**Standard-size servo with metal gears, for radio-control models**

**Who and why**
- Our hobby brand sells to builders of cars, boats and aircraft who strip plastic gears.
- It is made under contract, 50,000 a year.
- Ex-works cost: at most US$12, for a shelf price near US$45.

**Performance at 7.4 V**
- 0.98 N m at stall; 60° in 0.12 s.
- Holds 0.33 N m lastingly.
- At least 160° of travel; at most 1° of free play at the arm.
- Arms start at 10 mm, so stall puts 98 N sideways on the shaft.
- Linkages jam with the power on. The servo must survive that.

**Must fit**
- Panel cut-out 41.3 × 20.6 mm, entered from above with the lead attached.
- Four screws on 49.5 × 10 mm, in rubber bushes that need 4.4 mm holes.
- Shaft 10.4 mm from the middle of that pattern, toward the lead end.
- Arms with a 25-tooth V spline, 5.9 mm across and 4 mm long, held by an M3 screw.
- Receiver plug: three contacts at 2.54 mm, 3 A each. Supply 6.0 to 8.4 V; pulses of 1.0 to 2.0 ms every 20 ms.

**Limits**
- At most 30 mm below the panel's top face and 20 mm above it.
- At most 65 g without the lead.
- Dust, grass and light splashes; no immersion.
- A dealer can change the gears with a screwdriver, without soldering.

**The maker**
- A contract shop for small moulded and turned parts, with its own gear cutting and board assembly.
- It has no reamer under 2 mm and cannot grind bores under 3 mm.

---

**What the brief comes down to**

- 60° in 0.12 s is 500°/s, or 83 rpm at the arm.
- Stall sets the strength: 0.98 N m in the last gear, with 98 N across the shaft.
- The cut-out leaves a body of 40.8 × 20.1 mm with 0.25 mm of play all round. Inside 1 mm walls that is about 18 mm of width, which limits every wheel and the motor.

**Getting 202 to 1 into an 18 mm width**

1. *Motor.* A bought brushed can, 17 mm in diameter, nearly fills the width. A brushless motor would last longer, but it needs a dearer drive, and the US$12 rules it out. At 7.4 V it runs at 18,700 rpm and stalls at 7.5 mN m and 2.64 A. At 8.4 V and full duty the stall current would be 2.64 × 8.4/7.4 = 3.0 A, all that the plug carries; the controller's duty limit holds it at 2.64 A.

2. *Four meshes.* The teeth are 10:48, 12:51, 10:36 and 12:33, together 202:1. Three meshes lose. The last wheel can hardly exceed 33 teeth of module 0.5, since it is already 17.5 mm across. The other two meshes would then need 8.6:1 each, so a 10-tooth pinion of module 0.3 would drive a wheel about 26 mm across.

3. *Two pins for three gears.* With a pin for each gear in one line, the centres alone add up to 11.45 + 9.45 + 9.45 + 8.7 = 39 mm, more than the room is long. So gears 1 and 3 share a middle pin and gear 2 has an end pin above the motor.

4. *The motor stands 0.75 mm short of the end pin.* The first wheel then has a radius of 7.38 mm and passes the end pin's boss with 0.22 mm to spare. With the motor on the pin's own axis the wheel would grow by 0.75 mm in radius and hit the boss.

5. *A hat over the motor pinion.* The end pin needs a foot where the motor pinion turns. A moulded pedestal bridges the pinion and carries the pin. The second wheel is a hollow brass hat, 8 mm inside, that drops over the pedestal. Its teeth hang below the pin's seat, so that seat is snug at 2.01 mm.

**Teeth that survive stall**

6. *Brass wheels on hardened steel pinions.* In each pair the pinion's teeth meet most often and are the weaker in shape, so three of the pinions are 42CrMo4. The motor's pinion carries only 7.5 mN m / 1.5 mm = 5 N and stays brass. The wheels are free-cutting brass, quick to turn and hob, which serves the cost aim. The last mesh carries 0.98 N m / 8.25 mm = 119 N. On 3.7 mm of shared width the wheel's root sees 119 / (3.7 × 0.5 × 0.37) = 174 MPa. With gear 3 lifted through its 0.3 mm of end play it is 189 MPa. Half-hard C360 typically yields near 310 MPa, soft bar near 125 MPa, so the temper must be specified. How many stalls the teeth last is to be tested.

7. *Keyed joints.* Each steel pinion is hobbed over its whole length. At one end its teeth are turned down to a spigot, and the wheel is broached to match. Torque passes through tooth flanks, not friction alone.

8. *2 mm pins.* The reamer sets this size. The pinions are reamed to 2.03 mm before hardening because they cannot be ground afterwards. That play costs some free travel at the arm, so the last two meshes are cut closer: 0.015 mm off each tooth, against 0.03 mm in the first two.

**Holding the shaft against a short arm**

9. *Two ball bearings, 6 × 10 × 3 mm, 13.1 mm apart.* With the side load at the shaft's tip and the 126 N tooth force in line with it, the upper bearing sees 98 × 20.6/13.1 + 126 × 6.8/13.1 = 220 N. A plain bush with friction of 0.15 would lose 220 N × 0.15 × 3 mm = 0.1 N m, a tenth of the rating.

10. *Pressed outside, sliding inside.* The outer rings are pressed into the mouldings. The 5.99 mm journals slide in the inner rings, so lid and gear come off by hand and no fitting force passes through the balls.

11. *Stops.* A 2 mm steel pin in the output wheel meets two blocks in the lid at ±95°. The controller keeps within ±90°, and the potentiometer's 220° is never used up. At stall the pin bears 0.98 N m / 6 mm = 163 N.

**Knowing and keeping the angle**

12. *A potentiometer under the output gear.* It costs less than a magnetic sensor. An oblong acetal coupler in the gear's foot grips its flats without play, and fits only in line with the stop pin.

13. *Board and wires.* A controller times the pulse, reads the potentiometer and drives a MOSFET bridge. It measures the supply and limits its duty so that no pack stalls above 0.98 N m, about 7.4/8.4 = 88% on a full one. After 2 s at stall it cuts the duty to a third, and further if the jam lasts. The board is pushed on two pegs and backed by a foam pad. The lead is 22 AWG, the motor's wires 26 AWG, the potentiometer's 30 AWG.

**A case that opens at the gears**

14. *Three mouldings in PA6-GF30.* The middle case carries the gear deck, with gears above and motor, potentiometer and board below. A two-part box would need a separate gear plate and another set of fits. A milled aluminium middle would shed heat better, but costs machine time on each of 50,000 pieces.

15. *Four 2 × 32 mm screws* run from below through cover and middle case into the lid. Both seams overlap, and a rubber grommet closes the lead's notch. The lead leaves low, 5.6 mm above the floor, so that the servo can tilt lead first into the panel.

**Making**

- Lid, middle case, cover: injection moulded with straight-pull tools, drafted 0.5° to 1° on most walls.
- Coupler: moulded acetal. Grommet: moulded NBR.
- Output gear: turned brass; wheel hobbed, spline and socket broached.
- Wheels: turned, broached and hobbed brass. Motor pinion: turned and hobbed brass.
- Steel pinions: turned, reamed, hobbed, hardened.
- Pin bushes: turned brass.
- Label (PET) and pad (foam): die cut.
- Board: FR4, etched and reflowed.
- Bought: motor, potentiometer, bearings, pins, screws, plug.

**Assembly and service**

1. Press wheels on pinions, the motor pinion on its shaft, and stop pin and coupler into the output gear.
2. Press bushes and bearings into middle case and lid; set the end pin.
3. Screw in potentiometer and motor; set the middle pin.
4. Lower gear 1, gear 2, the output gear at neutral, then gear 3, each greased and straight down. Gear 3 goes last because its wheel overlaps the output wheel.
5. Lower the lid.
6. Solder the wires; seat grommet and board.
7. Fit the cover, drive the screws, test, and stick on the label.

To change gears, a dealer removes four screws and lifts the lid. The wiring stays soldered.

**Check against the brief**

- *Stall torque 0.98 N m:* 7.5 mN m × 202 × 0.65 = 0.98 N m. No margin, and the 65% efficiency is an estimate; to be tested. The sum leaves out the voltage lost in lead and bridge, which a stronger winding must make up.
- *60° in 0.12 s:* 18,700 rpm / 202 gives 555°/s, or 0.108 s before starting and friction losses; to be tested. That leaves 0.012 s for those losses; whether it is enough must be checked on the arm. A winding of equal torque for 17,000 rpm would leave only 0.001 s, less than they take.
- *0.33 N m lasting:* a third of stall current makes a ninth of 7.4 V × 2.64 A = 19.5 W, about 2.2 W of heat, in a plastic case; to be tested.
- *Travel:* met, 190° between the stops, of which the controller uses 180°.
- *Free play:* estimated at 0.9°; to be tested with the gear pins' seats at the ends of their position tolerance.
- *98 N on the shaft:* missed by 1% at the very tip, 220 N against a static rating of 218 N. At mid-spline, where the arm sits, it is 205 N. At full duty a full 8.4 V pack would stall 14% harder and exceed the rating, so the controller limits its duty there to about 88%. The 1% at the tip stays open: the upper bearing must sit 0.2 mm higher, which gives 220 × 13.1/13.3 = 217 N.
- *Jams:* missed. The model has no fuse yet, and no heat sensor; protection rests on the controller's sums. If controller or bridge fails in a jam, a full pack makes 8.4 V × 3.0 A = 25 W, which could set the case alight. The board needs a resettable fuse that passes 2 s at stall and then trips. Its rating has to be worked out: it must hold the lasting load's 2.64/3 = 0.9 A in a warm case, yet trip at the 2.64 × 6.0/7.4 = 2.1 A of a jam at 6.0 V. Its resistance costs some torque, which the motor's winding must make up, as the stall has no margin. Brass flanks wear under repeated stalls, so gears are a spare part.
- *Cut-out, screw pattern, shaft position, spline, M3, plug:* met. The body is 40.8 × 20.1 mm for 41.3 × 20.6 mm; 4.4 mm holes on 49.5 × 10 mm; shaft at 10.4 mm; 25 teeth, 5.9 mm across and 4 mm long, tapped M3; three 3 A contacts at 2.54 mm.
- *Supply and pulses:* to be tested.
- *Entry with lead attached:* estimated to need all of the 41.3 mm; to be tested. If it binds, the grommet's outer flange must be made lower.
- *Depth and height:* met, 27.0 mm below and 17.0 mm above.
- *Mass:* budget 56 g; to be weighed.
- *Dust and splashes:* to be tested. The shaft has no seal, only a shielded bearing.
- *Gear change:* missed for the motor's pinion, which is pressed on its shaft; met for all other gears. The buyer is to be asked whether the dealer's gear set may leave it out. If not, a way to change motor and pinion without soldering has to be worked out. The screws cut their threads in plastic and will not bear endless refitting.
- *50,000 a year:* to be tested. Moulds and bar work suit it. The yield of the fine meshes depends on the run-out of wheel on pinion, to be measured on first articles.
- *US$12:* not costed; quotes and piece times have to be added up. The brushed motor, potentiometer, moulded case and brass wheels serve it.
- *Shop limits:* met, with 2 mm pins and no ground bores. The stop pin's hole, 1.98 mm, and the motor pinion's, 1.45 mm, are too small for the reamers and must be drilled to size; their grip is to be tested.

**To do next**

All six hold up the release.

1. Try fuses in a jam with the bridge held full on, at 6.0 V and at 8.4 V.
2. Time the arm and measure its stall torque with sample motors, the fuse in circuit.
3. Set the controller's duty limit by that torque.
4. Get the buyer's answer on the pinion.
5. Raise the upper bearing by 0.2 mm.
6. Cost the servo.

design.py (build123d, millimetres) builds the pieces and their assembly, and ends with product, the parts list, where each made piece names the folder of its shop programs. Its other words: bodies: what moves as one, the first standing still; joins: how the copies of a body hold; joints: a tree, each at 0 in the pose drawn; stops: copies that meet at the end of a range; couples: gears, screws, belts and cables; cables: drawn only; order: each copy with the way it comes from, and how far; show: about six seconds of the product at work; yearly: how many are made in a year; spec: the ratings, loads, sizes and flows of such a product; drives: what moves each axis; tools: tool points with their payload; tolerances: datums, sizes and fits that matter, by piece. Part 1 of 2:

FILE: design.py
"""Standard-size digital servo with metal gears: 7.4 V, 0.98 N m at stall, 60 degrees in 0.12 s."""

import math
from collections import namedtuple

from build123d import *


# Case. Heights count from the upper seam, those of the bottom cover from the lower seam.
CASE_L = 40.8
CASE_W = 20.1
CASE_R = 1.2
UPPER_SEAM = 26.7  # above the floor
LOWER_SEAM = 5.8  # above the floor
DRAFT = 1.0
LONG_DRAFT = 0.5
WALL = 1.1
INSIDE_R = 0.3
LIP_PLAY = 0.05
SCREW_X = 18.1
SCREW_Y = 7.9
SCREW_D = 2.0
SCREW_L = 32
SCREW_HOLE = 2.2
SCREW_PILOT = 1.7
SCREW_PILOT_DEPTH = 7.7
POST_R = 2.0

# Gear train: 48/10 x 51/12 x 36/10 x 33/12 = 202 to 1
Gear = namedtuple("Gear", "teeth module shift backlash pressure_angle", defaults=(20,))
BACKLASH = 0.03  # off each tooth
CLOSE_BACKLASH = 0.015  # in the last two meshes, which set the play of the arm
MOTOR_PINION = Gear(10, 0.3, 0.4, BACKLASH)
WHEEL_1 = Gear(48, 0.3, -0.4, BACKLASH)
PINION_1 = Gear(12, 0.3, 0.4, BACKLASH)
WHEEL_2 = Gear(51, 0.3, -0.4, BACKLASH)
PINION_2 = Gear(10, 0.4, 0.4, CLOSE_BACKLASH)
WHEEL_3 = Gear(36, 0.4, 0.28, CLOSE_BACKLASH)
PINION_3 = Gear(12, 0.5, 0.45, CLOSE_BACKLASH)
OUTPUT_WHEEL = Gear(33, 0.5, -0.03, CLOSE_BACKLASH)
OUTPUT_X = -10.4
MIDDLE_X = OUTPUT_X + 11.45
END_X = MIDDLE_X + 9.45
MOTOR_X = MIDDLE_X + 8.7  # short of the end pin, so that the first wheel comes straight down past that pin's boss
TRAVEL = 95  # to the stop on each side of neutral; the controller keeps within 90

# Top case
LID_WALL = 1.0
SHOULDER_Z = 8.8
SHOULDER_R = 0.7
ROOF_Z = 10.6
ROOF_D = 19.7
ROOF_W = 18.4
ROOF_R = 0.35
ROOF_BLEND = 4
BULGE_D = 12.3
BUMP_D = 4.4
BUMP_Z = 11.0
RINGS = [(13.0, 11.8), (11.0, 12.9)]  # diameter, top
EDGE_R = 0.2
FRAME_X = (1.8, 14.1)
FRAME_Z = 11.3
FRAME_RIM = (0.75, 1.05)  # along and across the case
FRAME_R = 0.5
LABEL_DEPTH = 0.35
LABEL_T = 0.2
LABEL_PLAY = 0.1
SHAFT_HOLE = 6.2
TAB_SPAN = 54.8
TAB_W = 18.9
TAB_Z = 0.3
TAB_T = 2.4
TAB_R = 1.2
MOUNT_PITCH = (49.5, 10.0)  # standard-size servo mount
MOUNT_HOLE = 4.4
MOUNT_SLOT = 2.7
RIB_T = 1.2
RIB_H = 1.4
STOP_T = 2.0
STOP_BUTTRESS = (2.4, 3.4)  # long, thick
STOP_Z = 6.0

# Middle case
LAP_H = 0.8  # the cover's lip enters so far
SEAM_GAP = 0.1
SKIRT_T = 0.6
TUB_Z = LOWER_SEAM + LAP_H - UPPER_SEAM  # the face that the cover seats on
LIP_H = 1.0
LIP_T = 1.0
DECK_Z = -1.8
DECK_T = 1.2
PEDESTAL_D = 7.2
PEDESTAL_DRAFT = 3
END_BOSS_D = 3.7
END_PIN_SEAT = 2.01  # snug, since the second wheel hangs below it
END_PIN_BAND = [-0.03, 0.035]  # of that seat, under and over
PIN_ZONES = {MIDDLE_X: 0.1, END_X: 0.12}  # position of each gear pin's seats, in deck and lid
PINION_ROOM_Z = 0.6
GEAR_ROOM = 0.3  # round the tips of a wheel
BOSS_WALL = 1.0
BULKHEAD_T = 0.9
BULKHEAD_H = 8
BULKHEAD_X = -0.4
FOOT_T = 1.0  # the board lies against two feet at the lead end and two posts under the bulkhead
FOOT_L = 1.0
END_FOOT = (-18.5, 4.5)
BOARD_POST_D = 2.2
BOARD_POST_Y = 6.6
PEG_D = 1.4  # each post ends in a peg that the board is pushed on
PEG_TIGHT = 0.06

# Bottom cover
COVER_L = 40.5
COVER_W = 19.8
COVER_H = 5.3
COVER_R = 0.8
END_CHAMFER = 1.1
RECESS_R = 2.2
RECESS_WALL = 0.9
SCREW_HEAD = (3.8, 1.66)
RECESS_Z = SCREW_HEAD[1] - LOWER_SEAM  # the screw heads stand on the floor
FLOOR_Z = WALL - COVER_H

# Gear stack
PIN_D = 2.0  # the smallest reamer is 2, so the pins are 2 and not 1.5
PIN_BORE = 2.03  # reamed before hardening, not lapped after: no wheel grinds a bore under 3
PIN_TIGHT = 0.02
END_PLAY = 0.3
WHEEL_1_Z = -1.4
WHEEL_1_T = 1.0
PINION_1_L = 3.1
WHEEL_2_Z = 0.0
WHEEL_2_T = 1.3
HAT_D = 10.0
HAT_BORE = 8.0
HAT_H = 5.3
HAT_T = 2.0
PINION_2_Z = WHEEL_2_Z + HAT_H - HAT_T
PINION_2_L = 4.7
PINION_3_Z = WHEEL_1_Z + PINION_1_L
PINION_3_L = 6.3
WHEEL_3_Z = 5.7
WHEEL_3_T = 2.2
STACK_TOP = PINION_3_Z + PINION_3_L
SPIGOTS = {PINION_1: 3.8, PINION_2: 4.3, PINION_3: 6.3}  # the teeth are turned down to this, and key the wheel
PILOTS = {PINION_1: 3.2, PINION_2: 3.4, PINION_3: 5.3}  # the wheel's bore before it is broached
SPIGOT_TIGHT = 0.04
BREAK = 0.1
LEAD_IN = 0.3
BUSH_D = 3.6
BUSH_L = 1.8
BUSH_BORE = 2.01
BUSH_SEAT = BUSH_D - 0.04  # the bush's knurl is drawn plain, at its mean diameter; its crests bite 0.1 deeper
MIDDLE_PIN_L = 13
END_PIN_L = 8.5
END_PIN_Z = 1.4
MOTOR_PINION_Z = -2.5
MOTOR_PINION_L = 2.6
MOTOR_PINION_BORE = 1.45  # the motor's shaft is knurled here, and drawn plain

# Output
SPLINE_TEETH = 25  # 25T servo spline, V serration
SPLINE_D = 5.9
SPLINE_ROOT = 5.35
SPLINE_ROOT_LAND = 0.12
SPLINE_ANGLE = 80  # between the flanks of a groove
SPLINE_L = 4.0
SPLINE_CHAMFER = 0.5
TIP_Z = 17.3
HORN_THREAD = 3.0  # M3, for the arm's screw
HORN_COUNTERSINK = 3.4
HORN_TAP_DRILL = 2.5
HORN_THREAD_L = 5.0
HORN_HOLE_L = 6.6
NECK_D = 5.1
NECK_L = 0.6
COLLAR_D = 7.0
OUTPUT_Z = 1.6
OUTPUT_T = 3.8
Bearing = namedtuple("Bearing", "bore outside width ring")
BEARING = Bearing(6, 10, 3, 0.55)
UPPER_BEARING_Z = 8.3
LOWER_BEARING_Z = DECK_Z - BEARING.width  # the output gear's foot stands here too
BEARING_PLAY = 0.2  # along the shaft
RING_TIGHT = 0.04  # each bearing is pressed into its moulding by the outer ring
RING_BAND = [-0.055, RING_TIGHT]  # of the moulded seat, under and over: no ring is loose
JOURNAL_D = BEARING.bore - 0.01  # g6: the shaft slides into both inner rings, so no fitting force goes through the balls
RELIEF_H = 0.3  # a shoulder touches one ring only
CUP_Z = LOWER_BEARING_Z - RELIEF_H - BOSS_WALL  # underside of the lower bearing's cup
COUPLER = (4.2, 3.0, 0.9)  # long, wide, corner: oblong, so that its slot can only lie in line with the stop pin
COUPLER_L = 2.4
COUPLER_TIGHT = 0.08
SLOT_TIGHT = 0.02  # on the potentiometer's flats, so that it follows without play
CHIP_ROOM = 2.5
STOP_PIN_D = 2.0
STOP_PIN_L = 6
STOP_PIN_R = 6.0
DRILL_POINT = 118

# Motor
MOTOR_D = 17
MOTOR_L = 18.5
MOTOR_CAP = 2.5
MOTOR_Z = -4.0
MOTOR_BOSS_D = 5.0
MOTOR_BOSS_H = 1.2
MOTOR_SHAFT_D = 1.5
MOTOR_SHAFT_L = 4.2
MOTOR_SCREW_Y = 5.6
MOTOR_TAG_Y = 5.5
MOTOR_TAG = (1.6, 0.3, 1.6)
SMALL_SCREW_D = 1.6
SMALL_SCREW_HOLE = 1.8
MOTOR_SCREW_L = 4
MOTOR_THREAD_L = 2.6

# Potentiometer
POT_D = 9.5
POT_H = 4.8
POT_Z = CUP_Z - 0.2 - POT_H  # its mounting strap seats here
POT_STRAP = (3.2, 0.5)
POT_SCREW_Y = 6.5
POT_BOSS_D = 3.2
POT_SCREW_L = 5
POT_PILOT = 1.35
POT_BUSH_D = 3.0
POT_BUSH_H = 1.2
POT_SHAFT_D = 2.4
POT_FLATS = 1.3
POT_TAG_X = 3.4
POT_TAG_PITCH = 2.2
POT_TAG = (0.3, 1.0, 2.4)

# Board and its pad
BOARD_X = (-18.8, 1.3)
BOARD_W = 16.8
BOARD_T = 1.0
BOARD_NOTCH_R = 2.4
PEG_SLOT = 1.8  # one peg stands in a hole, the other in a slot
PAD_X = (-14.6, -1.6)
PAD_W = 16
PAD_T = 2.0
PAD_SQUEEZE = 0.6
BOARD_Z = LOWER_SEAM + FLOOR_Z + PAD_T - PAD_SQUEEZE  # above the floor
POWER_HOLE = 0.9
SIGNAL_HOLE = 0.6
LEAD_HOLES = [(-9.1, y) for y in (-1.9, 0, 1.9)]  # ground, supply, signal
POT_HOLES = [(x, 7.1) for x in (-11.7, -13.2, -14.7)]  # 3.3 V, wiper, ground
MOTOR_HOLES = [(0, y) for y in (-1.1, 1.1)]
MOTOR_WIRE = 0.9  # 26 AWG
POT_WIRE = 0.7  # 30 AWG
POT_WIRE_BEND = 2.2

LEAD_WIRE = 1.25  # 22 AWG
LEAD_PITCH = 1.3
LEAD_SLOT = 1.05  # the grommet grips the wires
LEAD_BEND = 3 * LEAD_WIRE
NECK = (6.0, 2.6)  # the grommet's notch, half in the middle case and half in the cover
NECK_SQUEEZE = (0.2, 0.4)  # the cover presses the grommet into it
NECK_WALL = 1.3  # between its flanges
FLANGE = (7.6, 1.0)  # width, thickness
NOSE = (6.2, 2.6, 3.5)  # width, height, length
LEAD_Z = 5.6  # low, so that the servo tilts lead first into a panel cut-out of 41.3 x 20.6
PLUG = (14, 7.8, 2.6)  # JR servo plug
PLUG_PITCH = 2.54
PLUG_CRIMP = 1.6
PLUG_SOCKET = 1.0  # for 0.64 square pins
PLUG_AT = (-11, 12.5)
LEAD_WAY = [(-30.4, 5.5, 5.4, 90, 45), (-34, 20, 4.4, 114, 90), (-42.5, 39, 2, 108, 90), (-35, 49, 2, 0, 90), (-19, 40, 2, -42, 90),
            (-2.5, 22, 2.4, -62, 90), (-3.5, 14, 3.4, -140, 90)]

BOTTOM = (Align.CENTER, Align.CENTER, Align.MIN)
TOP = (Align.CENTER, Align.CENTER, Align.MAX)
SCREWS = [(sx * SCREW_X, sy * SCREW_Y) for sx in (-1, 1) for sy in (-1, 1)]
POT_SCREWS = [(OUTPUT_X, side * POT_SCREW_Y) for side in (-1, 1)]
FEET = [(END_FOOT[0], side * END_FOOT[1]) for side in (-1, 1)]
PEGS = [(BULKHEAD_X, side * BOARD_POST_Y) for side in (-1, 1)]


def level(z):
    return Plane.XY.offset(z)


def lean(height, angle=DRAFT):
    return height * math.tan(math.radians(angle))


def tip_d(gear):
    return gear.module * (gear.teeth + 2 + 2 * gear.shift)


def root_d(gear):
    return gear.module * (gear.teeth - 2.5 + 2 * gear.shift)


def drill_point(d):
    return d / 2 / math.tan(math.radians(DRILL_POINT / 2))


def half_tooth(gear, r):
    """Half the angle that an involute tooth takes at radius r."""
    pressure = math.radians(gear.pressure_angle)
    pitch_r = gear.module * gear.teeth / 2
    thickness = gear.module * (math.pi / 2 + 2 * gear.shift * math.tan(pressure)) - gear.backlash
    here = math.acos(min(1, pitch_r * math.cos(pressure) / r))
    return thickness / 2 / pitch_r + math.tan(pressure) - pressure - (math.tan(here) - here)


def polar(r, angle):
    return r * math.cos(angle), r * math.sin(angle)


def toothed(gear, outside=None, inside=None):
    """A gear's outline between two diameters, with a tooth on +x."""
    tip, root = (outside or tip_d(gear)) / 2, (inside or root_d(gear)) / 2
    pitch = 2 * math.pi / gear.teeth
    rising, falling = [[polar(r, side * half_tooth(gear, r)) for r in (root, (root + tip) / 2, tip)] for side in (-1, 1)]
    with BuildSketch(mode=Mode.PRIVATE) as outline:
        with BuildLine(mode=Mode.PRIVATE) as tooth:
            ThreePointArc(*rising)
            ThreePointArc(rising[-1], (tip, 0), falling[-1])
            ThreePointArc(*falling)
            ThreePointArc(falling[0], polar(root, pitch / 2), polar(root, pitch - half_tooth(gear, root)))
        make_face([place * edge for place in PolarLocations(0, gear.teeth) for edge in tooth.edges()])
    return outline.sketch


def key_hole(pinion):
    """The broached hole of a wheel, tight on its pinion's spigot."""
    return toothed(pinion, SPIGOTS[pinion] - SPIGOT_TIGHT, PILOTS[pinion])


def turned(points):
    """The half section of a round piece, from (diameter, height) points."""
    with BuildSketch(Plane.XZ, mode=Mode.PRIVATE) as section:
        Polygon(*[(d / 2, z) for d, z in points], align=None)
    return section.sketch


def room(length, width, post_r, z):
    """The inside of a case part at height z, between its four screw posts."""
    with BuildSketch(level(z), mode=Mode.PRIVATE) as outline:
        Rectangle(length, width)
        with GridLocations(2 * (SCREW_X + post_r), 2 * (SCREW_Y + post_r), 2, 2):
            RectangleRounded(4 * post_r, 4 * post_r, post_r, mode=Mode.SUBTRACT)
    return outline.sketch


def roof_outline(inset, z):
    """The raised part of the top case: round over the output, straight to the end of the label frame."""
    with BuildSketch(level(z), mode=Mode.PRIVATE) as outline:
        with Locations((OUTPUT_X, 0)):
            Circle(ROOF_D / 2 - inset)
            Rectangle(FRAME_X[1] - LID_WALL - OUTPUT_X, ROOF_W - 2 * inset, align=(Align.MIN, Align.CENTER))
        fillet([v for v in vertices() if OUTPUT_X < v.X < MIDDLE_X and abs(v.Y) > ROOF_W / 4], ROOF_BLEND + inset)
    return outline.sketch


def drafted(outline, height, angle=DRAFT, radius=0):
    """An outline extruded up or down, its sides leaning in by the draft (out, if that is negative), its far edges rounded."""
    base = Plane((0, 0, outline.bounding_box().center().Z), z_dir=(0, 0, math.copysign(1, height)))
    prisms = []
    for region in outline.faces():
        with BuildPart(mode=Mode.PRIVATE) as prism:
            extrude(region, abs(height), dir=base.z_dir)
            draft(faces().filter_by(Plane.XY, reverse=True), base, angle)
            if radius:
                fillet(faces().sort_by(Axis(base.origin, base.z_dir))[-1].edges(), radius)
        prisms.append(prism.part)
    return prisms


def top_edges(builder):
    return builder.faces().sort_by(Axis.Z)[-1].edges()


def bearing_seat(relief_h, hole, depth):
    """The room of a bearing in a moulding, from its mouth at z = 0: lead-in, seat, relief for the inner ring, and a hole through the floor."""
    seat, floor = BEARING.outside - RING_TIGHT, BEARING.width + relief_h
    relief = seat - 2 * BEARING.ring
    with BuildPart(mode=Mode.PRIVATE) as bore:
        revolve(turned([(0, 0), (seat + 2 * LEAD_IN, 0), (seat, LEAD_IN), (seat, BEARING.width), (relief, BEARING.width), (relief, floor), (hole, floor), (hole, depth), (0, depth)]))
    return bore.part


LABEL = (FRAME_X[1] - FRAME_X[0] - 2 * FRAME_RIM[0], ROOF_W - 2 * FRAME_RIM[1])
LABEL_X = sum(FRAME_X) / 2
LID_BOSS_Z = STACK_TOP + END_PLAY


def make_top_case():
    shoulder_ceiling, roof_ceiling = SHOULDER_Z - WALL, ROOF_Z - WALL
    with BuildPart() as case:
        with BuildSketch():
            RectangleRounded(CASE_L, CASE_W, CASE_R)
        extrude(amount=SHOULDER_Z, taper=DRAFT)
        fillet(top_edges(case), SHOULDER_R)

        with BuildPart() as roof:
            add(drafted(roof_outline(0, shoulder_ceiling), ROOF_Z - shoulder_ceiling))
            fillet(top_edges(roof), ROOF_R)
        with BuildPart() as bulge:
            with BuildSketch(level(shoulder_ceiling)), Locations((END_X, 0)):
                Circle(BULGE_D / 2)
            extrude(amount=ROOF_Z - shoulder_ceiling, taper=DRAFT)
            fillet(top_edges(bulge), EDGE_R)
        with BuildPart() as bump:
            with BuildSketch(level(roof_ceiling)), Locations((MIDDLE_X, 0)):
                Circle(BUMP_D / 2)
            extrude(amount=BUMP_Z - roof_ceiling, taper=DRAFT)
            fillet(top_edges(bump), EDGE_R)
        with BuildPart() as frame:
            with BuildSketch(level(shoulder_ceiling)), Locations((LABEL_X, 0)):
                RectangleRounded(FRAME_X[1] - FRAME_X[0], ROOF_W, FRAME_R)
            extrude(amount=FRAME_Z - shoulder_ceiling, taper=DRAFT)
            fillet(top_edges(frame), ROOF_R)
        with BuildSketch(level(FRAME_Z)), Locations((LABEL_X, 0)):
            RectangleRounded(*LABEL, EDGE_R)
        extrude(amount=-LABEL_DEPTH, mode=Mode.SUBTRACT)
        for diameter, top in RINGS:
            with BuildSketch(level(ROOF_Z)), Locations((OUTPUT_X, 0)):
                Circle(diameter / 2)
            extrude(amount=top - ROOF_Z, taper=DRAFT)
            fillet(top_edges(case), BREAK)

        with BuildPart() as tabs:
            with BuildSketch(level(TAB_Z), mode=Mode.PRIVATE) as plan:
                RectangleRounded(TAB_SPAN, TAB_W, TAB_R)
                with GridLocations(*MOUNT_PITCH, 2, 2):
                    Circle(MOUNT_HOLE / 2, mode=Mode.SUBTRACT)
                with GridLocations(TAB_SPAN, MOUNT_PITCH[1], 2, 2):
                    Rectangle(TAB_SPAN - MOUNT_PITCH[0], MOUNT_SLOT, mode=Mode.SUBTRACT)
                fillet([v for v in vertices() if abs(v.X) > TAB_SPAN / 2 - EDGE_R and abs(v.Y) < TAB_W / 2 - TAB_R - EDGE_R], ROOF_R)
            add(drafted(plan.sketch, TAB_T))
            fillet(top_edges(tabs), EDGE_R)
            with BuildSketch(Plane.XZ):
                with BuildLine():
                    tab_top, rib_end = TAB_Z + TAB_T, TAB_SPAN / 2 - ROOF_R
                    rib_root = CASE_L / 2 - EDGE_R
                    Polyline((-rib_end, tab_top), (-rib_root, tab_top + RIB_H), (rib_root, tab_top + RIB_H), (rib_end, tab_top), close=True)
                make_face()
            extrude(amount=RIB_T / 2, both=True)

        with BuildPart(mode=Mode.SUBTRACT):  # the gear room
            add(drafted(room(CASE_L - 2 * LID_WALL, CASE_W - 2 * LID_WALL, POST_R, 0), shoulder_ceiling, radius=INSIDE_R))
            add(drafted(roof_outline(WALL, shoulder_ceiling), roof_ceiling - shoulder_ceiling, radius=INSIDE_R))
            with BuildSketch(level(shoulder_ceiling)), Locations((END_X, 0)):
                Circle(BULGE_D / 2 - WALL)
            extrude(amount=roof_ceiling - shoulder_ceiling, taper=DRAFT)
            with BuildSketch(level(LID_BOSS_Z)):
                with Locations((OUTPUT_X, 0)):
                    Circle(BEARING.outside / 2 + BOSS_WALL)
                    with Locations(*[Location((0, 0), side * (180 - TRAVEL)) for side in (-1, 1)]), Locations((BEARING.outside / 2 + EDGE_R, 0)):
                        Rectangle(*STOP_BUTTRESS, align=(Align.MIN, Align.CENTER))  # a pad over each stop
                with Locations((MIDDLE_X, 0), (END_X, 0)):
                    Circle(BUSH_D / 2 + BOSS_WALL)
            extrude(amount=roof_ceiling - LID_BOSS_Z, mode=Mode.SUBTRACT)
            with BuildSketch(level(STOP_Z), mode=Mode.PRIVATE) as stops:  # the stop pin meets these two blocks
                for side in (-1, 1):
                    with Locations(Location((OUTPUT_X, 0), side * (180 - TRAVEL))), Locations((BEARING.outside / 2 + EDGE_R, -side * STOP_PIN_D / 2)):
                        for size in ((CASE_W / 4, STOP_T), STOP_BUTTRESS):
                            Rectangle(*size, align=(Align.MIN, Align.MAX if side > 0 else Align.MIN))
            add(drafted(stops.sketch, roof_ceiling - STOP_Z, -LONG_DRAFT), mode=Mode.SUBTRACT)

        with Locations((OUTPUT_X, 0, UPPER_BEARING_Z)):  # the upper bearing's seat
            add(bearing_seat(EDGE_R, SHAFT_HOLE, RINGS[-1][1] - UPPER_BEARING_Z), mode=Mode.SUBTRACT)
        with Locations((MIDDLE_X, 0, LID_BOSS_Z), (END_X, 0, LID_BOSS_Z)):  # seats of the pin bushes
            Cylinder(BUSH_SEAT / 2, BUSH_L, align=BOTTOM, mode=Mode.SUBTRACT)
            Cone(BUSH_SEAT / 2 + LEAD_IN, BUSH_SEAT / 2, LEAD_IN, align=BOTTOM, mode=Mode.SUBTRACT)
        with BuildSketch(), Locations(*SCREWS):  # the case screws form their threads here
            Circle(SCREW_PILOT / 2)
        extrude(amount=SCREW_PILOT_DEPTH, taper=LONG_DRAFT, mode=Mode.SUBTRACT)
        with Locations(*SCREWS):
            Cone(SCREW_HOLE / 2, SCREW_PILOT / 2 - BREAK, 3 * LEAD_IN, align=BOTTOM, mode=Mode.SUBTRACT)
    return case.part


def pedestal(boss_z):
    """The bridge over the motor pinion, before it is cored: cut back for the first wheel, with the end pin's boss from boss_z up."""
    top = PINION_2_Z - END_PLAY
    with BuildPart(mode=Mode.PRIVATE) as bridge:
        with BuildSketch(level(DECK_Z)), Locations((END_X, 0)):
            Circle(PEDESTAL_D / 2)
        extrude(amount=top - DECK_Z, taper=PEDESTAL_DRAFT)
        fillet(top_edges(bridge), SHOULDER_R)
        with BuildSketch(level(top)), Locations((MIDDLE_X, 0)):
            Circle(tip_d(WHEEL_1) / 2 + GEAR_ROOM + lean(top - DECK_Z, PEDESTAL_DRAFT))
        extrude(amount=DECK_Z - top, taper=PEDESTAL_DRAFT, mode=Mode.SUBTRACT)
        with BuildSketch(level(boss_z)), Locations((END_X, 0)):
            Circle(END_BOSS_D / 2 + lean(PINION_ROOM_Z - boss_z))
        extrude(amount=PINION_2_Z - boss_z, taper=DRAFT)
    return bridge.part


def make_middle_case():
    rim_z, ceiling = LOWER_SEAM + SEAM_GAP - UPPER_SEAM, DECK_Z - DECK_T
    lip_l, lip_w = CASE_L - 2 * (LID_WALL + LIP_PLAY), CASE_W - 2 * (LID_WALL + LIP_PLAY)
    bush_z, board_top = WHEEL_1_Z - BUSH_L, BOARD_Z + BOARD_T - UPPER_SEAM
    with BuildPart() as case:
        with BuildSketch(level(rim_z)):
            RectangleRounded(CASE_L, CASE_W, CASE_R)
        extrude(amount=-rim_z, taper=LONG_DRAFT)
        add(drafted(room(lip_l, lip_w, POST_R + LIP_PLAY, 0), LIP_H, radius=LEAD_IN))
        with BuildSketch(level(DECK_Z)):  # the well of the first two wheels
            add(room(lip_l - 2 * LIP_T, lip_w - 2 * LIP_T, POST_R + LIP_PLAY + LIP_T, 0))
            with Locations((END_X, 0)):
                Circle(tip_d(WHEEL_2) / 2 + GEAR_ROOM)
        extrude(amount=LIP_H - DECK_Z, mode=Mode.SUBTRACT)

        with BuildPart(mode=Mode.SUBTRACT):  # the room for motor, potentiometer and board
            add(drafted(room(CASE_L - 2 * WALL, CASE_W - 2 * WALL, POST_R + BREAK, TUB_Z), ceiling - TUB_Z, LONG_DRAFT, INSIDE_R))
            with BuildSketch(level(rim_z)):
                RectangleRounded(CASE_L - 2 * SKIRT_T, CASE_W - 2 * SKIRT_T, CASE_R - SKIRT_T)
            extrude(amount=TUB_Z - rim_z)
            with BuildSketch(level(MOTOR_Z)):  # the motor's seat
                with Locations((MOTOR_X, 0)):
                    Circle(MOTOR_BOSS_D / 2 + BOSS_WALL)
                    SlotCenterToCenter(2 * MOTOR_SCREW_Y, SMALL_SCREW_HOLE + 2 * BOSS_WALL, rotation=90)
            extrude(amount=ceiling - MOTOR_Z, mode=Mode.SUBTRACT)
            with BuildSketch(level(MOTOR_Z + BREAK)), Locations((MIDDLE_X, 0)):
                Circle(BUSH_D / 2 + BOSS_WALL)
            extrude(amount=ceiling - MOTOR_Z, mode=Mode.SUBTRACT)
            with BuildSketch(level(ceiling - BULKHEAD_H), mode=Mode.PRIVATE) as bulkhead, Locations((BULKHEAD_X, 0)):
                Rectangle(BULKHEAD_T, CASE_W)
            add(drafted(bulkhead.sketch, BULKHEAD_H, -LONG_DRAFT), mode=Mode.SUBTRACT)
            with BuildSketch(level(CUP_Z)), Locations((OUTPUT_X, 0)):  # the cup of the lower bearing
                Circle(BEARING.outside / 2 + BOSS_WALL)
            extrude(amount=ceiling - CUP_Z, taper=-DRAFT, mode=Mode.SUBTRACT)
            with BuildSketch(level(POT_Z), mode=Mode.PRIVATE) as bosses, Locations((OUTPUT_X, 0)), PolarLocations(POT_SCREW_Y, 2, 90):
                Circle(POT_BOSS_D / 2)
                Rectangle(POT_BOSS_D, BULKHEAD_T, align=(Align.MIN, Align.CENTER))  # a rib ties each to the wall
            add(drafted(bosses.sketch, ceiling - POT_Z, -LONG_DRAFT), mode=Mode.SUBTRACT)
            with BuildSketch(level(TUB_Z), mode=Mode.PRIVATE) as ribs:
                with Locations(*FEET), Locations((-WALL / 2, 0)):
                    Rectangle(FOOT_L + WALL, FOOT_T)
                with Locations((BULKHEAD_X, 0)), PolarLocations(BOARD_POST_Y, 2, 90):
                    Circle(BOARD_POST_D / 2)
                    Rectangle(CASE_W / 2 - BOARD_POST_Y, BULKHEAD_T, align=(Align.MIN, Align.CENTER))
            add(drafted(ribs.sketch, ceiling - TUB_Z, -LONG_DRAFT), mode=Mode.SUBTRACT)
        with BuildSketch(level(TUB_Z)):  # feet, posts and pegs of the board
            with Locations(*FEET):
                Rectangle(FOOT_L, FOOT_T)
            with Locations(*PEGS):
                Circle(BOARD_POST_D / 2)
        extrude(amount=board_top - TUB_Z)
        with BuildPart() as pegs:
            with BuildSketch(level(board_top)), Locations(*PEGS):
                Circle((PEG_D + PEG_TIGHT) / 2)
            extrude(amount=-BOARD_T - LEAD_IN)
            chamfer(pegs.edges().group_by(Axis.Z)[0], LEAD_IN)

        with Locations(Location((OUTPUT_X, 0, DECK_Z), (180, 0, 0))):  # the lower bearing's seat; its floor centres the potentiometer
            add(bearing_seat(RELIEF_H, POT_BUSH_D + 2 * LIP_PLAY, DECK_Z - CUP_Z), mode=Mode.SUBTRACT)
        with BuildSketch(level(POT_Z)), Locations(*POT_SCREWS):
            Circle(POT_PILOT / 2)
        extrude(amount=ceiling + EDGE_R - POT_Z, taper=LONG_DRAFT, mode=Mode.SUBTRACT)

        add(pedestal(PINION_ROOM_Z))
        with BuildSketch(level(MOTOR_Z)), Locations((MOTOR_X, 0)):
            Circle(MOTOR_BOSS_D / 2 + LIP_PLAY)
        extrude(amount=PINION_ROOM_Z - MOTOR_Z, taper=DRAFT, mode=Mode.SUBTRACT)
        with Locations((MOTOR_X, -MOTOR_SCREW_Y, DECK_Z), (MOTOR_X, MOTOR_SCREW_Y, DECK_Z)):
            Cylinder(SMALL_SCREW_HOLE / 2, DECK_Z - MOTOR_Z, align=TOP, mode=Mode.SUBTRACT)
        for x, d, top, bottom in ((MIDDLE_X, BUSH_SEAT, DECK_Z, bush_z), (END_X, END_PIN_SEAT, PINION_2_Z, END_PIN_Z)):
            with Locations((x, 0, top)):
                Cylinder(d / 2, top - bottom, align=TOP, mode=Mode.SUBTRACT)
                Cone(d / 2, d / 2 + LEAD_IN, LEAD_IN, align=TOP, mode=Mode.SUBTRACT)

        for z in (0, TUB_Z):  # the screw holes are cored from both ends
            with BuildSketch(level(z)), Locations(*SCREWS):
                Circle(SCREW_HOLE / 2 + lean(-TUB_Z / 2, LONG_DRAFT) / 2)
            extrude(amount=TUB_Z / 2 - z, taper=LONG_DRAFT, mode=Mode.SUBTRACT)
        with BuildSketch(level(rim_z)), Locations((-CASE_L / 2, 0)):  # the grommet's notch
            Rectangle(4 * WALL, NECK[0])
        extrude(amount=LEAD_Z + NECK[1] / 2 - UPPER_SEAM - rim_z, taper=DRAFT, mode=Mode.SUBTRACT)
    return case.part


def make_bottom_cover():
    with BuildPart() as cover:
        with BuildSketch():
            RectangleRounded(COVER_L, COVER_W, CASE_R)
        extrude(amount=COVER_H, dir=(0, 0, -1))
        draft(faces().filter_by(Plane.XY, reverse=True), Plane.XY, -DRAFT)
        fillet(cover.faces().sort_by(Axis.Z)[0].edges(), COVER_R)
        with BuildSketch(Plane.XZ), Locations((0, -COVER_H)), GridLocations(COVER_L, 0, 2, 1):
            RegularPolygon(END_CHAMFER, 4)
        extrude(amount=COVER_W, both=True, mode=Mode.SUBTRACT)
        with BuildSketch():  # the lip
            RectangleRounded(CASE_L - 2 * (SKIRT_T + LIP_PLAY), CASE_W - 2 * (SKIRT_T + LIP_PLAY), CASE_R - SKIRT_T)
        extrude(amount=LAP_H)
        with BuildPart(mode=Mode.SUBTRACT):  # the tray
            step_z = RECESS_Z + RECESS_WALL
            length, width = COVER_L - 2 * WALL, COVER_W - 2 * WALL
            add(drafted(room(length, width, POST_R, LAP_H), step_z - LAP_H, LONG_DRAFT))
            add(drafted(room(length - 2 * BREAK, width - 2 * BREAK, RECESS_R + RECESS_WALL, step_z), FLOOR_Z - step_z, radius=INSIDE_R))
        chamfer(cover.faces().sort_by(Axis.Z)[-1].inner_wires()[0].edges(), LEAD_IN)  # leads the board in
        with BuildSketch(level(RECESS_Z)):
            with GridLocations(2 * (SCREW_X + RECESS_R), 2 * (SCREW_Y + RECESS_R), 2, 2):
                RectangleRounded(4 * RECESS_R, 4 * RECESS_R, RECESS_R)
        extrude(amount=-COVER_H - RECESS_Z, mode=Mode.SUBTRACT)
        with BuildSketch(level(LAP_H)), Locations(*SCREWS):
            Circle(SCREW_HOLE / 2 + LIP_PLAY)
        extrude(amount=RECESS_Z - LAP_H, taper=LONG_DRAFT, mode=Mode.SUBTRACT)
        with BuildSketch(level(LAP_H)), Locations((-COVER_L / 2, 0)):  # the grommet's notch
            Rectangle(4 * WALL, NECK[0])
        extrude(amount=LEAD_Z - NECK[1] / 2 - LOWER_SEAM - LAP_H, taper=DRAFT, mode=Mode.SUBTRACT)
    return cover.part


def make_label():
    with BuildPart() as label:
        with BuildSketch():
            RectangleRounded(LABEL[0] - 2 * LABEL_PLAY, LABEL[1] - 2 * LABEL_PLAY, FRAME_R)
        extrude(amount=LABEL_T)
    return label.part


def output_outside():
    """The output gear's blank from its foot up to its tip, as (diameter, height above the foot)."""
    wheel, wheel_top = tip_d(OUTPUT_WHEEL), OUTPUT_Z + OUTPUT_T
    collar_top, neck_top = UPPER_BEARING_Z - BEARING_PLAY, TIP_Z - SPLINE_L
    journal_top = neck_top - NECK_L
    points = [(JOURNAL_D - 2 * LEAD_IN, LOWER_BEARING_Z), (JOURNAL_D, LOWER_BEARING_Z + LEAD_IN), (JOURNAL_D, DECK_Z), (COLLAR_D, DECK_Z), (COLLAR_D, OUTPUT_Z),
              (wheel - 2 * EDGE_R, OUTPUT_Z), (wheel, OUTPUT_Z + EDGE_R), (wheel, wheel_top - EDGE_R), (wheel - 2 * EDGE_R, wheel_top),
              (COLLAR_D, wheel_top), (COLLAR_D, collar_top), (JOURNAL_D, collar_top), (JOURNAL_D, journal_top - LEAD_IN), (JOURNAL_D - 2 * BREAK, journal_top),
              (NECK_D, journal_top), (NECK_D, neck_top), (SPLINE_D, neck_top), (SPLINE_D, TIP_Z - SPLINE_CHAMFER), (SPLINE_D - 2 * SPLINE_CHAMFER, TIP_Z)]
    return [(d, z - LOWER_BEARING_Z) for d, z in points]


def spline_groove():
    """The corners of the V groove on +x, from just outside the spline down to its root and out again."""
    root, mouth = SPLINE_ROOT / 2, (SPLINE_D + BREAK) / 2
    narrow = SPLINE_ROOT_LAND / 2
    wide = narrow + lean(mouth - root, SPLINE_ANGLE / 2)
    return [(mouth, -wide), (root, -narrow), (root, narrow), (mouth, wide)]


def make_output_gear():
    tip, wheel_z = TIP_Z - LOWER_BEARING_Z, OUTPUT_Z - LOWER_BEARING_Z
    pilot, pilot_end, hole_end = COUPLER[1], COUPLER_L + CHIP_ROOM, tip - HORN_HOLE_L
    with BuildPart() as gear:
        revolve(turned([*output_outside(), (HORN_COUNTERSINK, tip), (HORN_THREAD, tip - (HORN_COUNTERSINK - HORN_THREAD) / 2), (HORN_THREAD, tip - HORN_THREAD_L),
                        (HORN_TAP_DRILL, tip - HORN_THREAD_L), (HORN_TAP_DRILL, hole_end), (0, hole_end - drill_point(HORN_TAP_DRILL)),
                        (0, pilot_end + drill_point(pilot)), (pilot, pilot_end), (pilot, LEAD_IN), (pilot + 2 * LEAD_IN, 0)]))
        with BuildSketch(level(wheel_z)):
            Circle(tip_d(OUTPUT_WHEEL))
            add(toothed(OUTPUT_WHEEL, tip_d(OUTPUT_WHEEL) + BACKLASH), mode=Mode.SUBTRACT)
        extrude(amount=OUTPUT_T, mode=Mode.SUBTRACT)
        with BuildSketch(level(tip)), PolarLocations(0, SPLINE_TEETH):
            Polygon(*spline_groove()[::-1], align=None)
        extrude(amount=-SPLINE_L, mode=Mode.SUBTRACT)
        with BuildSketch():
            RectangleRounded(*COUPLER)
        extrude(amount=COUPLER_L, mode=Mode.SUBTRACT)
        with Locations((-STOP_PIN_R, 0, wheel_z)):
            Cylinder((STOP_PIN_D - PIN_TIGHT) / 2, OUTPUT_T, align=BOTTOM, mode=Mode.SUBTRACT)
    return gear.part


def make_coupler():
    length, width, corner = COUPLER
    with BuildPart() as coupler:
        with BuildSketch():
            RectangleRounded(length + COUPLER_TIGHT, width + COUPLER_TIGHT, corner + COUPLER_TIGHT / 2)
        extrude(amount=COUPLER_L)
        chamfer(top_edges(coupler), LEAD_IN)
        with BuildSketch():
            Circle(POT_SHAFT_D / 2 + LIP_PLAY)
            Rectangle(length, POT_FLATS - SLOT_TIGHT, mode=Mode.INTERSECT)
        extrude(amount=COUPLER_L, mode=Mode.SUBTRACT)
        chamfer(coupler.faces().sort_by(Axis.Z)[0].inner_wires()[0].edges(), LEAD_IN)  # finds the shaft's flats
    return coupler.part


def flat_wheel(gear, thickness, pinion):
    with BuildPart() as wheel:
        with BuildSketch():
            add(toothed(gear))
            add(key_hole(pinion), mode=Mode.SUBTRACT)
        extrude(amount=thickness)
    return wheel.part


def make_first_wheel():
    return flat_wheel(WHEEL_1, WHEEL_1_T, PINION_1)


def make_second_wheel():
    with BuildPart() as wheel:
        extrude(toothed(WHEEL_2), WHEEL_2_T)
        Cylinder(HAT_D / 2, HAT_H, align=BOTTOM)
        chamfer(top_edges(wheel), LEAD_IN)
        Cylinder(HAT_BORE / 2, HAT_H - HAT_T, align=BOTTOM, mode=Mode.SUBTRACT)
        extrude(key_hole(PINION_2), HAT_H, mode=Mode.SUBTRACT)
    return wheel.part


def make_third_wheel():
    return flat_wheel(WHEEL_3, WHEEL_3_T, PINION_3)


def pinion_outside(gear, length, spigot_l):
    """A pinion's blank from the end of its spigot, at z = 0, to the end of its teeth."""
    spigot, tip = SPIGOTS[gear], tip_d(gear)
    return [(spigot - 2 * EDGE_R, 0), (spigot, EDGE_R), (spigot, spigot_l), (tip, spigot_l), (tip, length - BREAK), (tip - 2 * BREAK, length)]


PINION_SIZES = {PINION_1: (PINION_1_L, WHEEL_1_T), PINION_2: (PINION_2_L, HAT_T), PINION_3: (PINION_3_L, STACK_TOP - WHEEL_3_Z)}


def keyed_pinion(gear):
    length, spigot_l = PINION_SIZES[gear]
    with BuildPart() as pinion:
        revolve(turned([(PIN_BORE, 0), *pinion_outside(gear, length, spigot_l), (PIN_BORE, length)]))
        extrude(toothed(gear, tip_d(gear) + BACKLASH), length, mode=Mode.INTERSECT)
    return pinion.part


def make_first_pinion():
    return keyed_pinion(PINION_1)


def make_second_pinion():
    return keyed_pinion(PINION_2)


def make_third_pinion():
    return keyed_pinion(PINION_3)


def make_motor_pinion():
    with BuildPart() as pinion:
        extrude(toothed(MOTOR_PINION), MOTOR_PINION_L)
        Cylinder(MOTOR_PINION_BORE / 2, MOTOR_PINION_L, align=BOTTOM, mode=Mode.SUBTRACT)
    return pinion.part


def make_pin_bush():
    with BuildPart() as bush:
        Cylinder(BUSH_D / 2, BUSH_L, align=BOTTOM)
        chamfer(bush.edges().filter_by(GeomType.CIRCLE), EDGE_R)
        with Locations((0, 0, BUSH_L)):
            CounterSinkHole(BUSH_BORE / 2, BUSH_BORE / 2 + EDGE_R, counter_sink_angle=90)
    return bush.part


def make_grommet():
    """x = 0 is the outside of the case's wall; the lead runs along x."""
    width, height = NECK[0] + NECK_SQUEEZE[0], NECK[1] + NECK_SQUEEZE[1]
    with BuildPart() as grommet:
        Box(NECK_WALL, width, height, align=(Align.MIN, Align.CENTER, Align.CENTER))
        for x, lip in ((-FLANGE[1], 0), (NECK_WALL, (FLANGE[0] - NECK[0]) / 2)):  # only the inner flange stands above the neck
            with Locations((x, 0, -height / 2)):
                Box(FLANGE[1], FLANGE[0], height + lip, align=(Align.MIN, Align.CENTER, Align.MIN))
        with BuildSketch(Plane.YZ.offset(-FLANGE[1])):
            RectangleRounded(NOSE[0] + 2 * LEAD_IN, NOSE[1] + 2 * BREAK, COVER_R)
        with BuildSketch(Plane.YZ.offset(-FLANGE[1] - NOSE[2])):
            RectangleRounded(NOSE[0], NOSE[1], COVER_R)
        loft()
        with BuildSketch(Plane.YZ):
            SlotCenterToCenter(2 * LEAD_PITCH, LEAD_SLOT)
        extrude(amount=2 * NOSE[2], both=True, mode=Mode.SUBTRACT)
    return grommet.part


def make_board_pad():
    with BuildPart() as pad:
        with BuildSketch():
            RectangleRounded(PAD_X[1] - PAD_X[0], PAD_W, CASE_R)
        extrude(amount=PAD_T)
    return pad.part


BOARD_MID = sum(BOARD_X) / 2


def board_outline():
    """The board's edge, round its own middle: two corners give way to the screw posts."""
    with BuildSketch(mode=Mode.PRIVATE) as outline:
        Rectangle(BOARD_X[1] - BOARD_X[0], BOARD_W)
        with Locations((-SCREW_X - BOARD_NOTCH_R - BOARD_MID, 0)), GridLocations(0, 2 * (SCREW_Y + BOARD_NOTCH_R), 1, 2):
            RectangleRounded(4 * BOARD_NOTCH_R, 4 * BOARD_NOTCH_R, BOARD_NOTCH_R, mode=Mode.SUBTRACT)
    return outline.sketch


def make_control_board():
    with BuildPart() as board:
        with BuildSketch():
            add(board_outline())
            for holes, d in ((LEAD_HOLES + MOTOR_HOLES, POWER_HOLE), (POT_HOLES, SIGNAL_HOLE)):
                with Locations(*[(x - BOARD_MID, y) for x, y in holes]):
                    Circle(d / 2, mode=Mode.SUBTRACT)
            with Locations((BULKHEAD_X - BOARD_MID, -BOARD_POST_Y)):
                Circle(PEG_D / 2, mode=Mode.SUBTRACT)
            with Locations((BULKHEAD_X - BOARD_MID, BOARD_POST_Y)):
                SlotOverall(PEG_SLOT, PEG_D, rotation=90, mode=Mode.SUBTRACT)
        extrude(amount=BOARD_T)
    return board.part


# Bought parts


def make_motor():
    with BuildPart() as motor:
        Cylinder(MOTOR_D / 2, MOTOR_L - MOTOR_CAP, align=TOP)
        fillet(top_edges(motor), COVER_R)
        Cylinder(MOTOR_D / 2 - LEAD_IN, MOTOR_L, align=TOP)  # brush cap
        Cylinder(MOTOR_BOSS_D / 2, MOTOR_BOSS_H, align=BOTTOM)
        with Locations((0, 0, -MOTOR_L)):
            Cylinder(MOTOR_BOSS_D / 2, BOSS_WALL, align=TOP)  # rear bearing
            with GridLocations(0, 2 * MOTOR_TAG_Y, 1, 2):
                Box(*MOTOR_TAG, align=TOP)
        with Locations((0, 0, MOTOR_BOSS_H)):
            Cylinder(MOTOR_SHAFT_D / 2 + PIN_TIGHT, MOTOR_L, align=TOP, mode=Mode.SUBTRACT)
        with GridLocations(0, 2 * MOTOR_SCREW_Y, 1, 2):
            Cylinder(SMALL_SCREW_D / 2, MOTOR_THREAD_L, align=TOP, mode=Mode.SUBTRACT)
    return motor.part


def make_motor_shaft():
    with BuildPart() as shaft:
        with Locations((0, 0, MOTOR_SHAFT_L)):
            Cylinder(MOTOR_SHAFT_D / 2, MOTOR_SHAFT_L + MOTOR_L - MOTOR_BOSS_H - BREAK, align=TOP)
        chamfer(top_edges(shaft), EDGE_R)
    return shaft.part


def make_potentiometer():
    with BuildPart() as pot:
        Cylinder(POT_D / 2, POT_H, align=BOTTOM)
        fillet(top_edges(pot), LEAD_IN)
        Cylinder(POT_BUSH_D / 2, POT_H + POT_BUSH_H, align=BOTTOM)
        with BuildSketch():
            SlotCenterToCenter(2 * POT_SCREW_Y, POT_STRAP[0], rotation=90)
            with GridLocations(0, 2 * POT_SCREW_Y, 1, 2):
                Circle(SMALL_SCREW_HOLE / 2, mode=Mode.SUBTRACT)
        extrude(amount=-POT_STRAP[1])
        with Locations((POT_TAG_X, 0, 0)), GridLocations(0, POT_TAG_PITCH, 1, 3):
            Box(*POT_TAG, align=TOP)
        with Locations((0, 0, BOSS_WALL)):
            Cylinder(POT_SHAFT_D / 2 + PIN_TIGHT, POT_H + POT_BUSH_H, align=BOTTOM, mode=Mode.SUBTRACT)
    return pot.part


def make_potentiometer_shaft():
    top = LOWER_BEARING_Z + COUPLER_L - POT_Z
    with BuildPart() as shaft:
        with Locations((0, 0, top)):
            Cylinder(POT_SHAFT_D / 2, top - BOSS_WALL, align=TOP)
            with GridLocations(0, POT_FLATS + POT_SHAFT_D, 1, 2):
                Box(POT_SHAFT_D, POT_SHAFT_D, COUPLER_L + EDGE_R, align=TOP, mode=Mode.SUBTRACT)
        chamfer(top_edges(shaft), LEAD_IN)
    return shaft.part


def inner_ring(bearing):
    with BuildPart() as ring:
        Cylinder(bearing.bore / 2 + bearing.ring, bearing.width, align=BOTTOM)
        Cylinder(bearing.bore / 2, bearing.width, align=BOTTOM, mode=Mode.SUBTRACT)
        chamfer(ring.edges().filter_by(GeomType.CIRCLE).sort_by(SortBy.RADIUS)[:2], EDGE_R)
    return ring.part


def outer_ring(bearing):
    """With the balls and both shields."""
    with BuildPart() as ring:
        Cylinder(bearing.outside / 2, bearing.width, align=BOTTOM)
        chamfer(ring.edges().filter_by(GeomType.CIRCLE), EDGE_R)
        Cylinder(bearing.bore / 2 + bearing.ring + PIN_TIGHT, bearing.width, align=BOTTOM, mode=Mode.SUBTRACT)
        with Locations((0, 0, 0), (0, 0, bearing.width)):
            Cylinder(bearing.outside / 2 - bearing.ring, 2 * EDGE_R, mode=Mode.SUBTRACT)
    return ring.part


def make_upper_bearing_inner_ring():
    return inner_ring(BEARING)


def make_upper_bearing_outer_ring():
    return outer_ring(BEARING)


def make_lower_bearing_inner_ring():
    return inner_ring(BEARING)


def make_lower_bearing_outer_ring():
    return outer_ring(BEARING)


def ground_pin(d, length):
    with BuildPart() as pin:
        Cylinder(d / 2, length, align=BOTTOM)
        chamfer(pin.edges().filter_by(GeomType.CIRCLE), EDGE_R)
    return pin.part


def make_middle_pin():
    return ground_pin(PIN_D, MIDDLE_PIN_L)


def make_end_pin():
    return ground_pin(PIN_D, END_PIN_L)


def make_stop_pin():
    return ground_pin(STOP_PIN_D, STOP_PIN_L)


def pan_screw(d, length, head_d, head_h, tip, tip_l):
    """A cross-recessed pan head screw; it bears at z = 0 and points to -z."""
    with BuildPart() as screw:
        Cylinder(head_d / 2, head_h, align=BOTTOM)
        fillet(top_edges(screw), head_h / 2)
        revolve(turned([(0, 0), (d, 0), (d, tip_l - length), (tip, -length), (0, -length)]))
        for plane in (Plane.XZ, Plane.YZ):
            with BuildSketch(plane), Locations((0, head_h)):
                Trapezoid(d, head_h * 0.7, 60, rotation=180, align=(Align.CENTER, Align.MIN))
            extrude(amount=d / 8, both=True, mode=Mode.SUBTRACT)
    return screw.part


def make_case_screw():
    return pan_screw(SCREW_D, SCREW_L, *SCREW_HEAD, 0.4, 1.6)


def make_motor_screw():
    return pan_screw(SMALL_SCREW_D, MOTOR_SCREW_L, 3.2, 1.3, 1.2, 0.2)


def make_potentiometer_screw():
    return pan_screw(SMALL_SCREW_D, POT_SCREW_L, 3.0, 1.3, 0.3, 1.3)


def make_plug():
    """The wires enter at x = 0; two bevelled edges key it."""
    length, width, height = PLUG
    with BuildPart() as plug:
        Box(length, width, height, align=(Align.MIN, Align.CENTER, Align.CENTER))
        chamfer(plug.edges().filter_by(Axis.X).group_by(Axis.Z)[0], SHOULDER_R)
        with GridLocations(0, PLUG_PITCH, 1, 3):
            Box(length / 3, PLUG_CRIMP, PLUG_CRIMP, mode=Mode.SUBTRACT)
            with Locations((length, 0, 0)):
                Box(length, PLUG_SOCKET, PLUG_SOCKET, mode=Mode.SUBTRACT)
            with Locations((length / 2, 0, height / 2)):
                Box(length / 3, PLUG_CRIMP, PLUG_SOCKET, mode=Mode.SUBTRACT)  # latch windows
    return plug.part


def meshed(gear, mate, mate_angle, toward):
    """How far a gear stands turned so that its teeth lie in the gaps of its mate, which stands in the direction toward."""
    return toward + (180 - (mate_angle - toward - 180) * mate.teeth) / gear.teeth


GEAR_3_ANGLE = meshed(PINION_3, OUTPUT_WHEEL, 0, 180)
GEAR_2_ANGLE = meshed(PINION_2, WHEEL_3, GEAR_3_ANGLE, 180)
GEAR_1_ANGLE = meshed(PINION_1, WHEEL_2, GEAR_2_ANGLE, 0)
MOTOR_ANGLE = meshed(MOTOR_PINION, WHEEL_1, GEAR_1_ANGLE, 180)


def at(x, y, z, angle=0, flipped=False):
    """A place whose height counts from the upper seam."""
    return Location((x, y, UPPER_SEAM + z), angle) * Rotation(180 * flipped, 0, 0)

if __name__ == "__main__":
    pin_bush, case_screw = make_pin_bush(), make_case_screw()
    motor_screw, potentiometer_screw = make_motor_screw(), make_potentiometer_screw()
    assembly = Compound(children=[
        at(0, 0, 0) * make_middle_case(),  # Middle case-1
        at(0, 0, 0) * make_top_case(),  # Top case-1
        Location((0, 0, LOWER_SEAM)) * make_bottom_cover(),  # Bottom cover-1
        *[Location((x, y, LOWER_SEAM + RECESS_Z), (180, 0, 0)) * case_screw for x, y in SCREWS],  # Case screw
        at(LABEL_X, 0, FRAME_Z - LABEL_DEPTH) * make_label(),  # Label-1
        at(OUTPUT_X, 0, LOWER_BEARING_Z) * make_output_gear(),  # Output gear-1
        at(OUTPUT_X - STOP_PIN_R, 0, OUTPUT_Z) * make_stop_pin(),  # Stop pin-1
        at(OUTPUT_X, 0, LOWER_BEARING_Z) * make_coupler(),  # Coupler-1
        at(OUTPUT_X, 0, UPPER_BEARING_Z) * make_upper_bearing_inner_ring(),  # Upper bearing inner ring-1
        at(OUTPUT_X, 0, UPPER_BEARING_Z) * make_upper_bearing_outer_ring(),  # Upper bearing outer ring-1
        at(OUTPUT_X, 0, LOWER_BEARING_Z) * make_lower_bearing_inner_ring(),  # Lower bearing inner ring-1
        at(OUTPUT_X, 0, LOWER_BEARING_Z) * make_lower_bearing_outer_ring(),  # Lower bearing outer ring-1
        at(MIDDLE_X, 0, WHEEL_3_Z, GEAR_3_ANGLE) * make_third_wheel(),  # Third wheel-1
        at(MIDDLE_X, 0, STACK_TOP, GEAR_3_ANGLE, True) * make_third_pinion(),  # Third pinion-1
        at(END_X, 0, WHEEL_2_Z, GEAR_2_ANGLE) * make_second_wheel(),  # Second wheel-1
        at(END_X, 0, PINION_2_Z, GEAR_2_ANGLE) * make_second_pinion(),  # Second pinion-1
        at(MIDDLE_X, 0, WHEEL_1_Z, GEAR_1_ANGLE) * make_first_wheel(),  # First wheel-1
        at(MIDDLE_X, 0, WHEEL_1_Z, GEAR_1_ANGLE) * make_first_pinion(),  # First pinion-1
        at(MIDDLE_X, 0, WHEEL_1_Z - BUSH_L) * pin_bush,  # Pin bush-1
        *[at(x, 0, LID_BOSS_Z + BUSH_L, 0, True) * pin_bush for x in (MIDDLE_X, END_X)],  # Pin bush
        at(MIDDLE_X, 0, WHEEL_1_Z - BUSH_L) * make_middle_pin(),  # Middle pin-1
        at(END_X, 0, END_PIN_Z) * make_end_pin(),  # End pin-1
        at(MOTOR_X, 0, MOTOR_Z) * make_motor(),  # Motor-1
        at(MOTOR_X, 0, MOTOR_Z) * make_motor_shaft(),  # Motor shaft-1
        at(MOTOR_X, 0, MOTOR_PINION_Z, MOTOR_ANGLE) * make_motor_pinion(),  # Motor pinion-1
        *[at(MOTOR_X, side * MOTOR_SCREW_Y, DECK_Z) * motor_screw for side in (-1, 1)],  # Motor screw
        at(OUTPUT_X, 0, POT_Z) * make_potentiometer(),  # Potentiometer-1
        at(OUTPUT_X, 0, POT_Z) * make_potentiometer_shaft(),  # Potentiometer shaft-1
        *[at(x, y, POT_Z - POT_STRAP[1], 0, True) * potentiometer_screw for x, y in POT_SCREWS],  # Potentiometer screw
        Location((BOARD_MID, 0, BOARD_Z)) * make_control_board(),  # Control board-1
        Location((sum(PAD_X) / 2, 0, LOWER_SEAM + FLOOR_Z)) * make_board_pad(),  # Board pad-1
        Location((-CASE_L / 2, 0, LEAD_Z)) * make_grommet(),  # Grommet-1
        Location((*PLUG_AT, PLUG[1] / 2), (90, 180, 0)) * make_plug(),  # Plug-1
    ])

CASE_PLASTIC = {"material": "PA6-GF30", "finish": "#232427 plastic"}
BRASS = {"material": "brass C360", "finish": "brass"}
GEAR_STEEL = {"material": "alloy steel 42CrMo4", "finish": "blackened steel"}  # hardened and phosphated; teeth and pins are greased as they go in
MOTOR = "brushed DC motor 17 x 19.5, 7.4 V, 18700 rpm, 7.5 mN m and 2.64 A at stall, knurled shaft, with suppression"
POTENTIOMETER = "servo potentiometer 9.5 mm, 5k linear, 220 degrees, flatted shaft"
BALL_BEARING = {"bought": "ball bearing MR106ZZ, 6 x 10 x 3", "material": "bearing steel", "finish": "steel"}
PIN_STEEL = {"material": "hardened steel, 60 HRC", "finish": "ground steel"}
UP, DOWN = [0, 0, 1], [0, 0, -1]


def hinge(name, x, **more):
    return {"name": name, "type": "hinge", "on": "case", "moves": name, "at": [x, 0, UPPER_SEAM], "axis": UP, **more}


def put(*copies, way=UP, travel=20):
    return {"put": list(copies), "from": way, "travel": travel}


def way_point(x, y, z, heading, twist, aside):
    """A point of one wire of the flat lead, so far beside the lead's middle."""
    dx, dy = polar(1, math.radians(heading))
    right, up = polar(aside, math.radians(twist))
    return ["case", [x + right * dy, y - right * dx, z + up], [dx, dy, 0]]


def lead_wire(side, colour):
    aside, (x, y), z = side * LEAD_PITCH, LEAD_HOLES[side + 1], BOARD_Z + BOARD_T
    inside = -CASE_L / 2 + NECK_WALL + FLANGE[1]
    return {"d": LEAD_WIRE, "finish": colour, "through": [
        ["case", [x, y, z], UP],
        ["case", [x - LEAD_BEND, y, z + LEAD_BEND], [-1, 0, 0]],
        ["case", [(x - LEAD_BEND + inside) / 2, (y + aside) / 2, (z + LEAD_BEND + LEAD_Z) / 2], [-1, 0, -1]],
        way_point(inside, 0, LEAD_Z, 180, 0, aside),
        way_point(-CASE_L / 2 - FLANGE[1] - NOSE[2], 0, LEAD_Z, 180, 0, aside),
        *[way_point(*point, aside) for point in LEAD_WAY],
        way_point(*PLUG_AT, PLUG[1] / 2, 180, 90, side * PLUG_PITCH)]}


def motor_wire(side, colour):
    x, y = MOTOR_HOLES[side > 0]
    tag_z = UPPER_SEAM + MOTOR_Z - MOTOR_L - MOTOR_TAG[2] + MOTOR_WIRE / 2
    rise_x, rise_y, rise_z = BOARD_X[1] + 1.3, side * (BOARD_W / 2 - 1.6), LOWER_SEAM + 1.2
    return {"d": MOTOR_WIRE, "finish": colour, "through": [
        ["case", [MOTOR_X - MOTOR_TAG[0] / 2, side * MOTOR_TAG_Y, tag_z], [-1, 0, 0]],
        ["case", [rise_x + 4, side * (MOTOR_TAG_Y + 0.4), tag_z], [-1, side * 0.25, 0]],
        ["case", [rise_x, rise_y, rise_z], UP],
        ["case", [(rise_x + x) / 2, (rise_y + y) / 2, rise_z + 3.2], [x - rise_x, y - rise_y, 0]],
        ["case", [x, y, rise_z], DOWN],
        ["case", [x, y, BOARD_Z + BOARD_T], DOWN]]}


def potentiometer_wire(side, colour):
    """It crosses over the lead to the board's far edge, so that the board can swing aside with the wires on."""
    x, y, z, r = OUTPUT_X + POT_TAG_X, -side * POT_TAG_PITCH, UPPER_SEAM + POT_Z - POT_TAG[2], POT_WIRE_BEND
    hole_x, hole_y = POT_HOLES[side + 1]
    return {"d": POT_WIRE, "finish": colour, "through": [
        ["case", [x, y, z], DOWN],
        ["case", [x - r, y, z - r], [-1, 0, 0]],
        ["case", [hole_x + r, y, z - r], [-1, 0, 0]],
        ["case", [hole_x, y + r, z - r], [0, 1, 0]],
        ["case", [hole_x, hole_y - r, z - r], [0, 1, 0]],
        ["case", [hole_x, hole_y, z - 2 * r], DOWN],
        ["case", [hole_x, hole_y, BOARD_Z + BOARD_T], DOWN]]}


product = {
    "name": "Digital metal gear servo",
    "yearly": 50000,
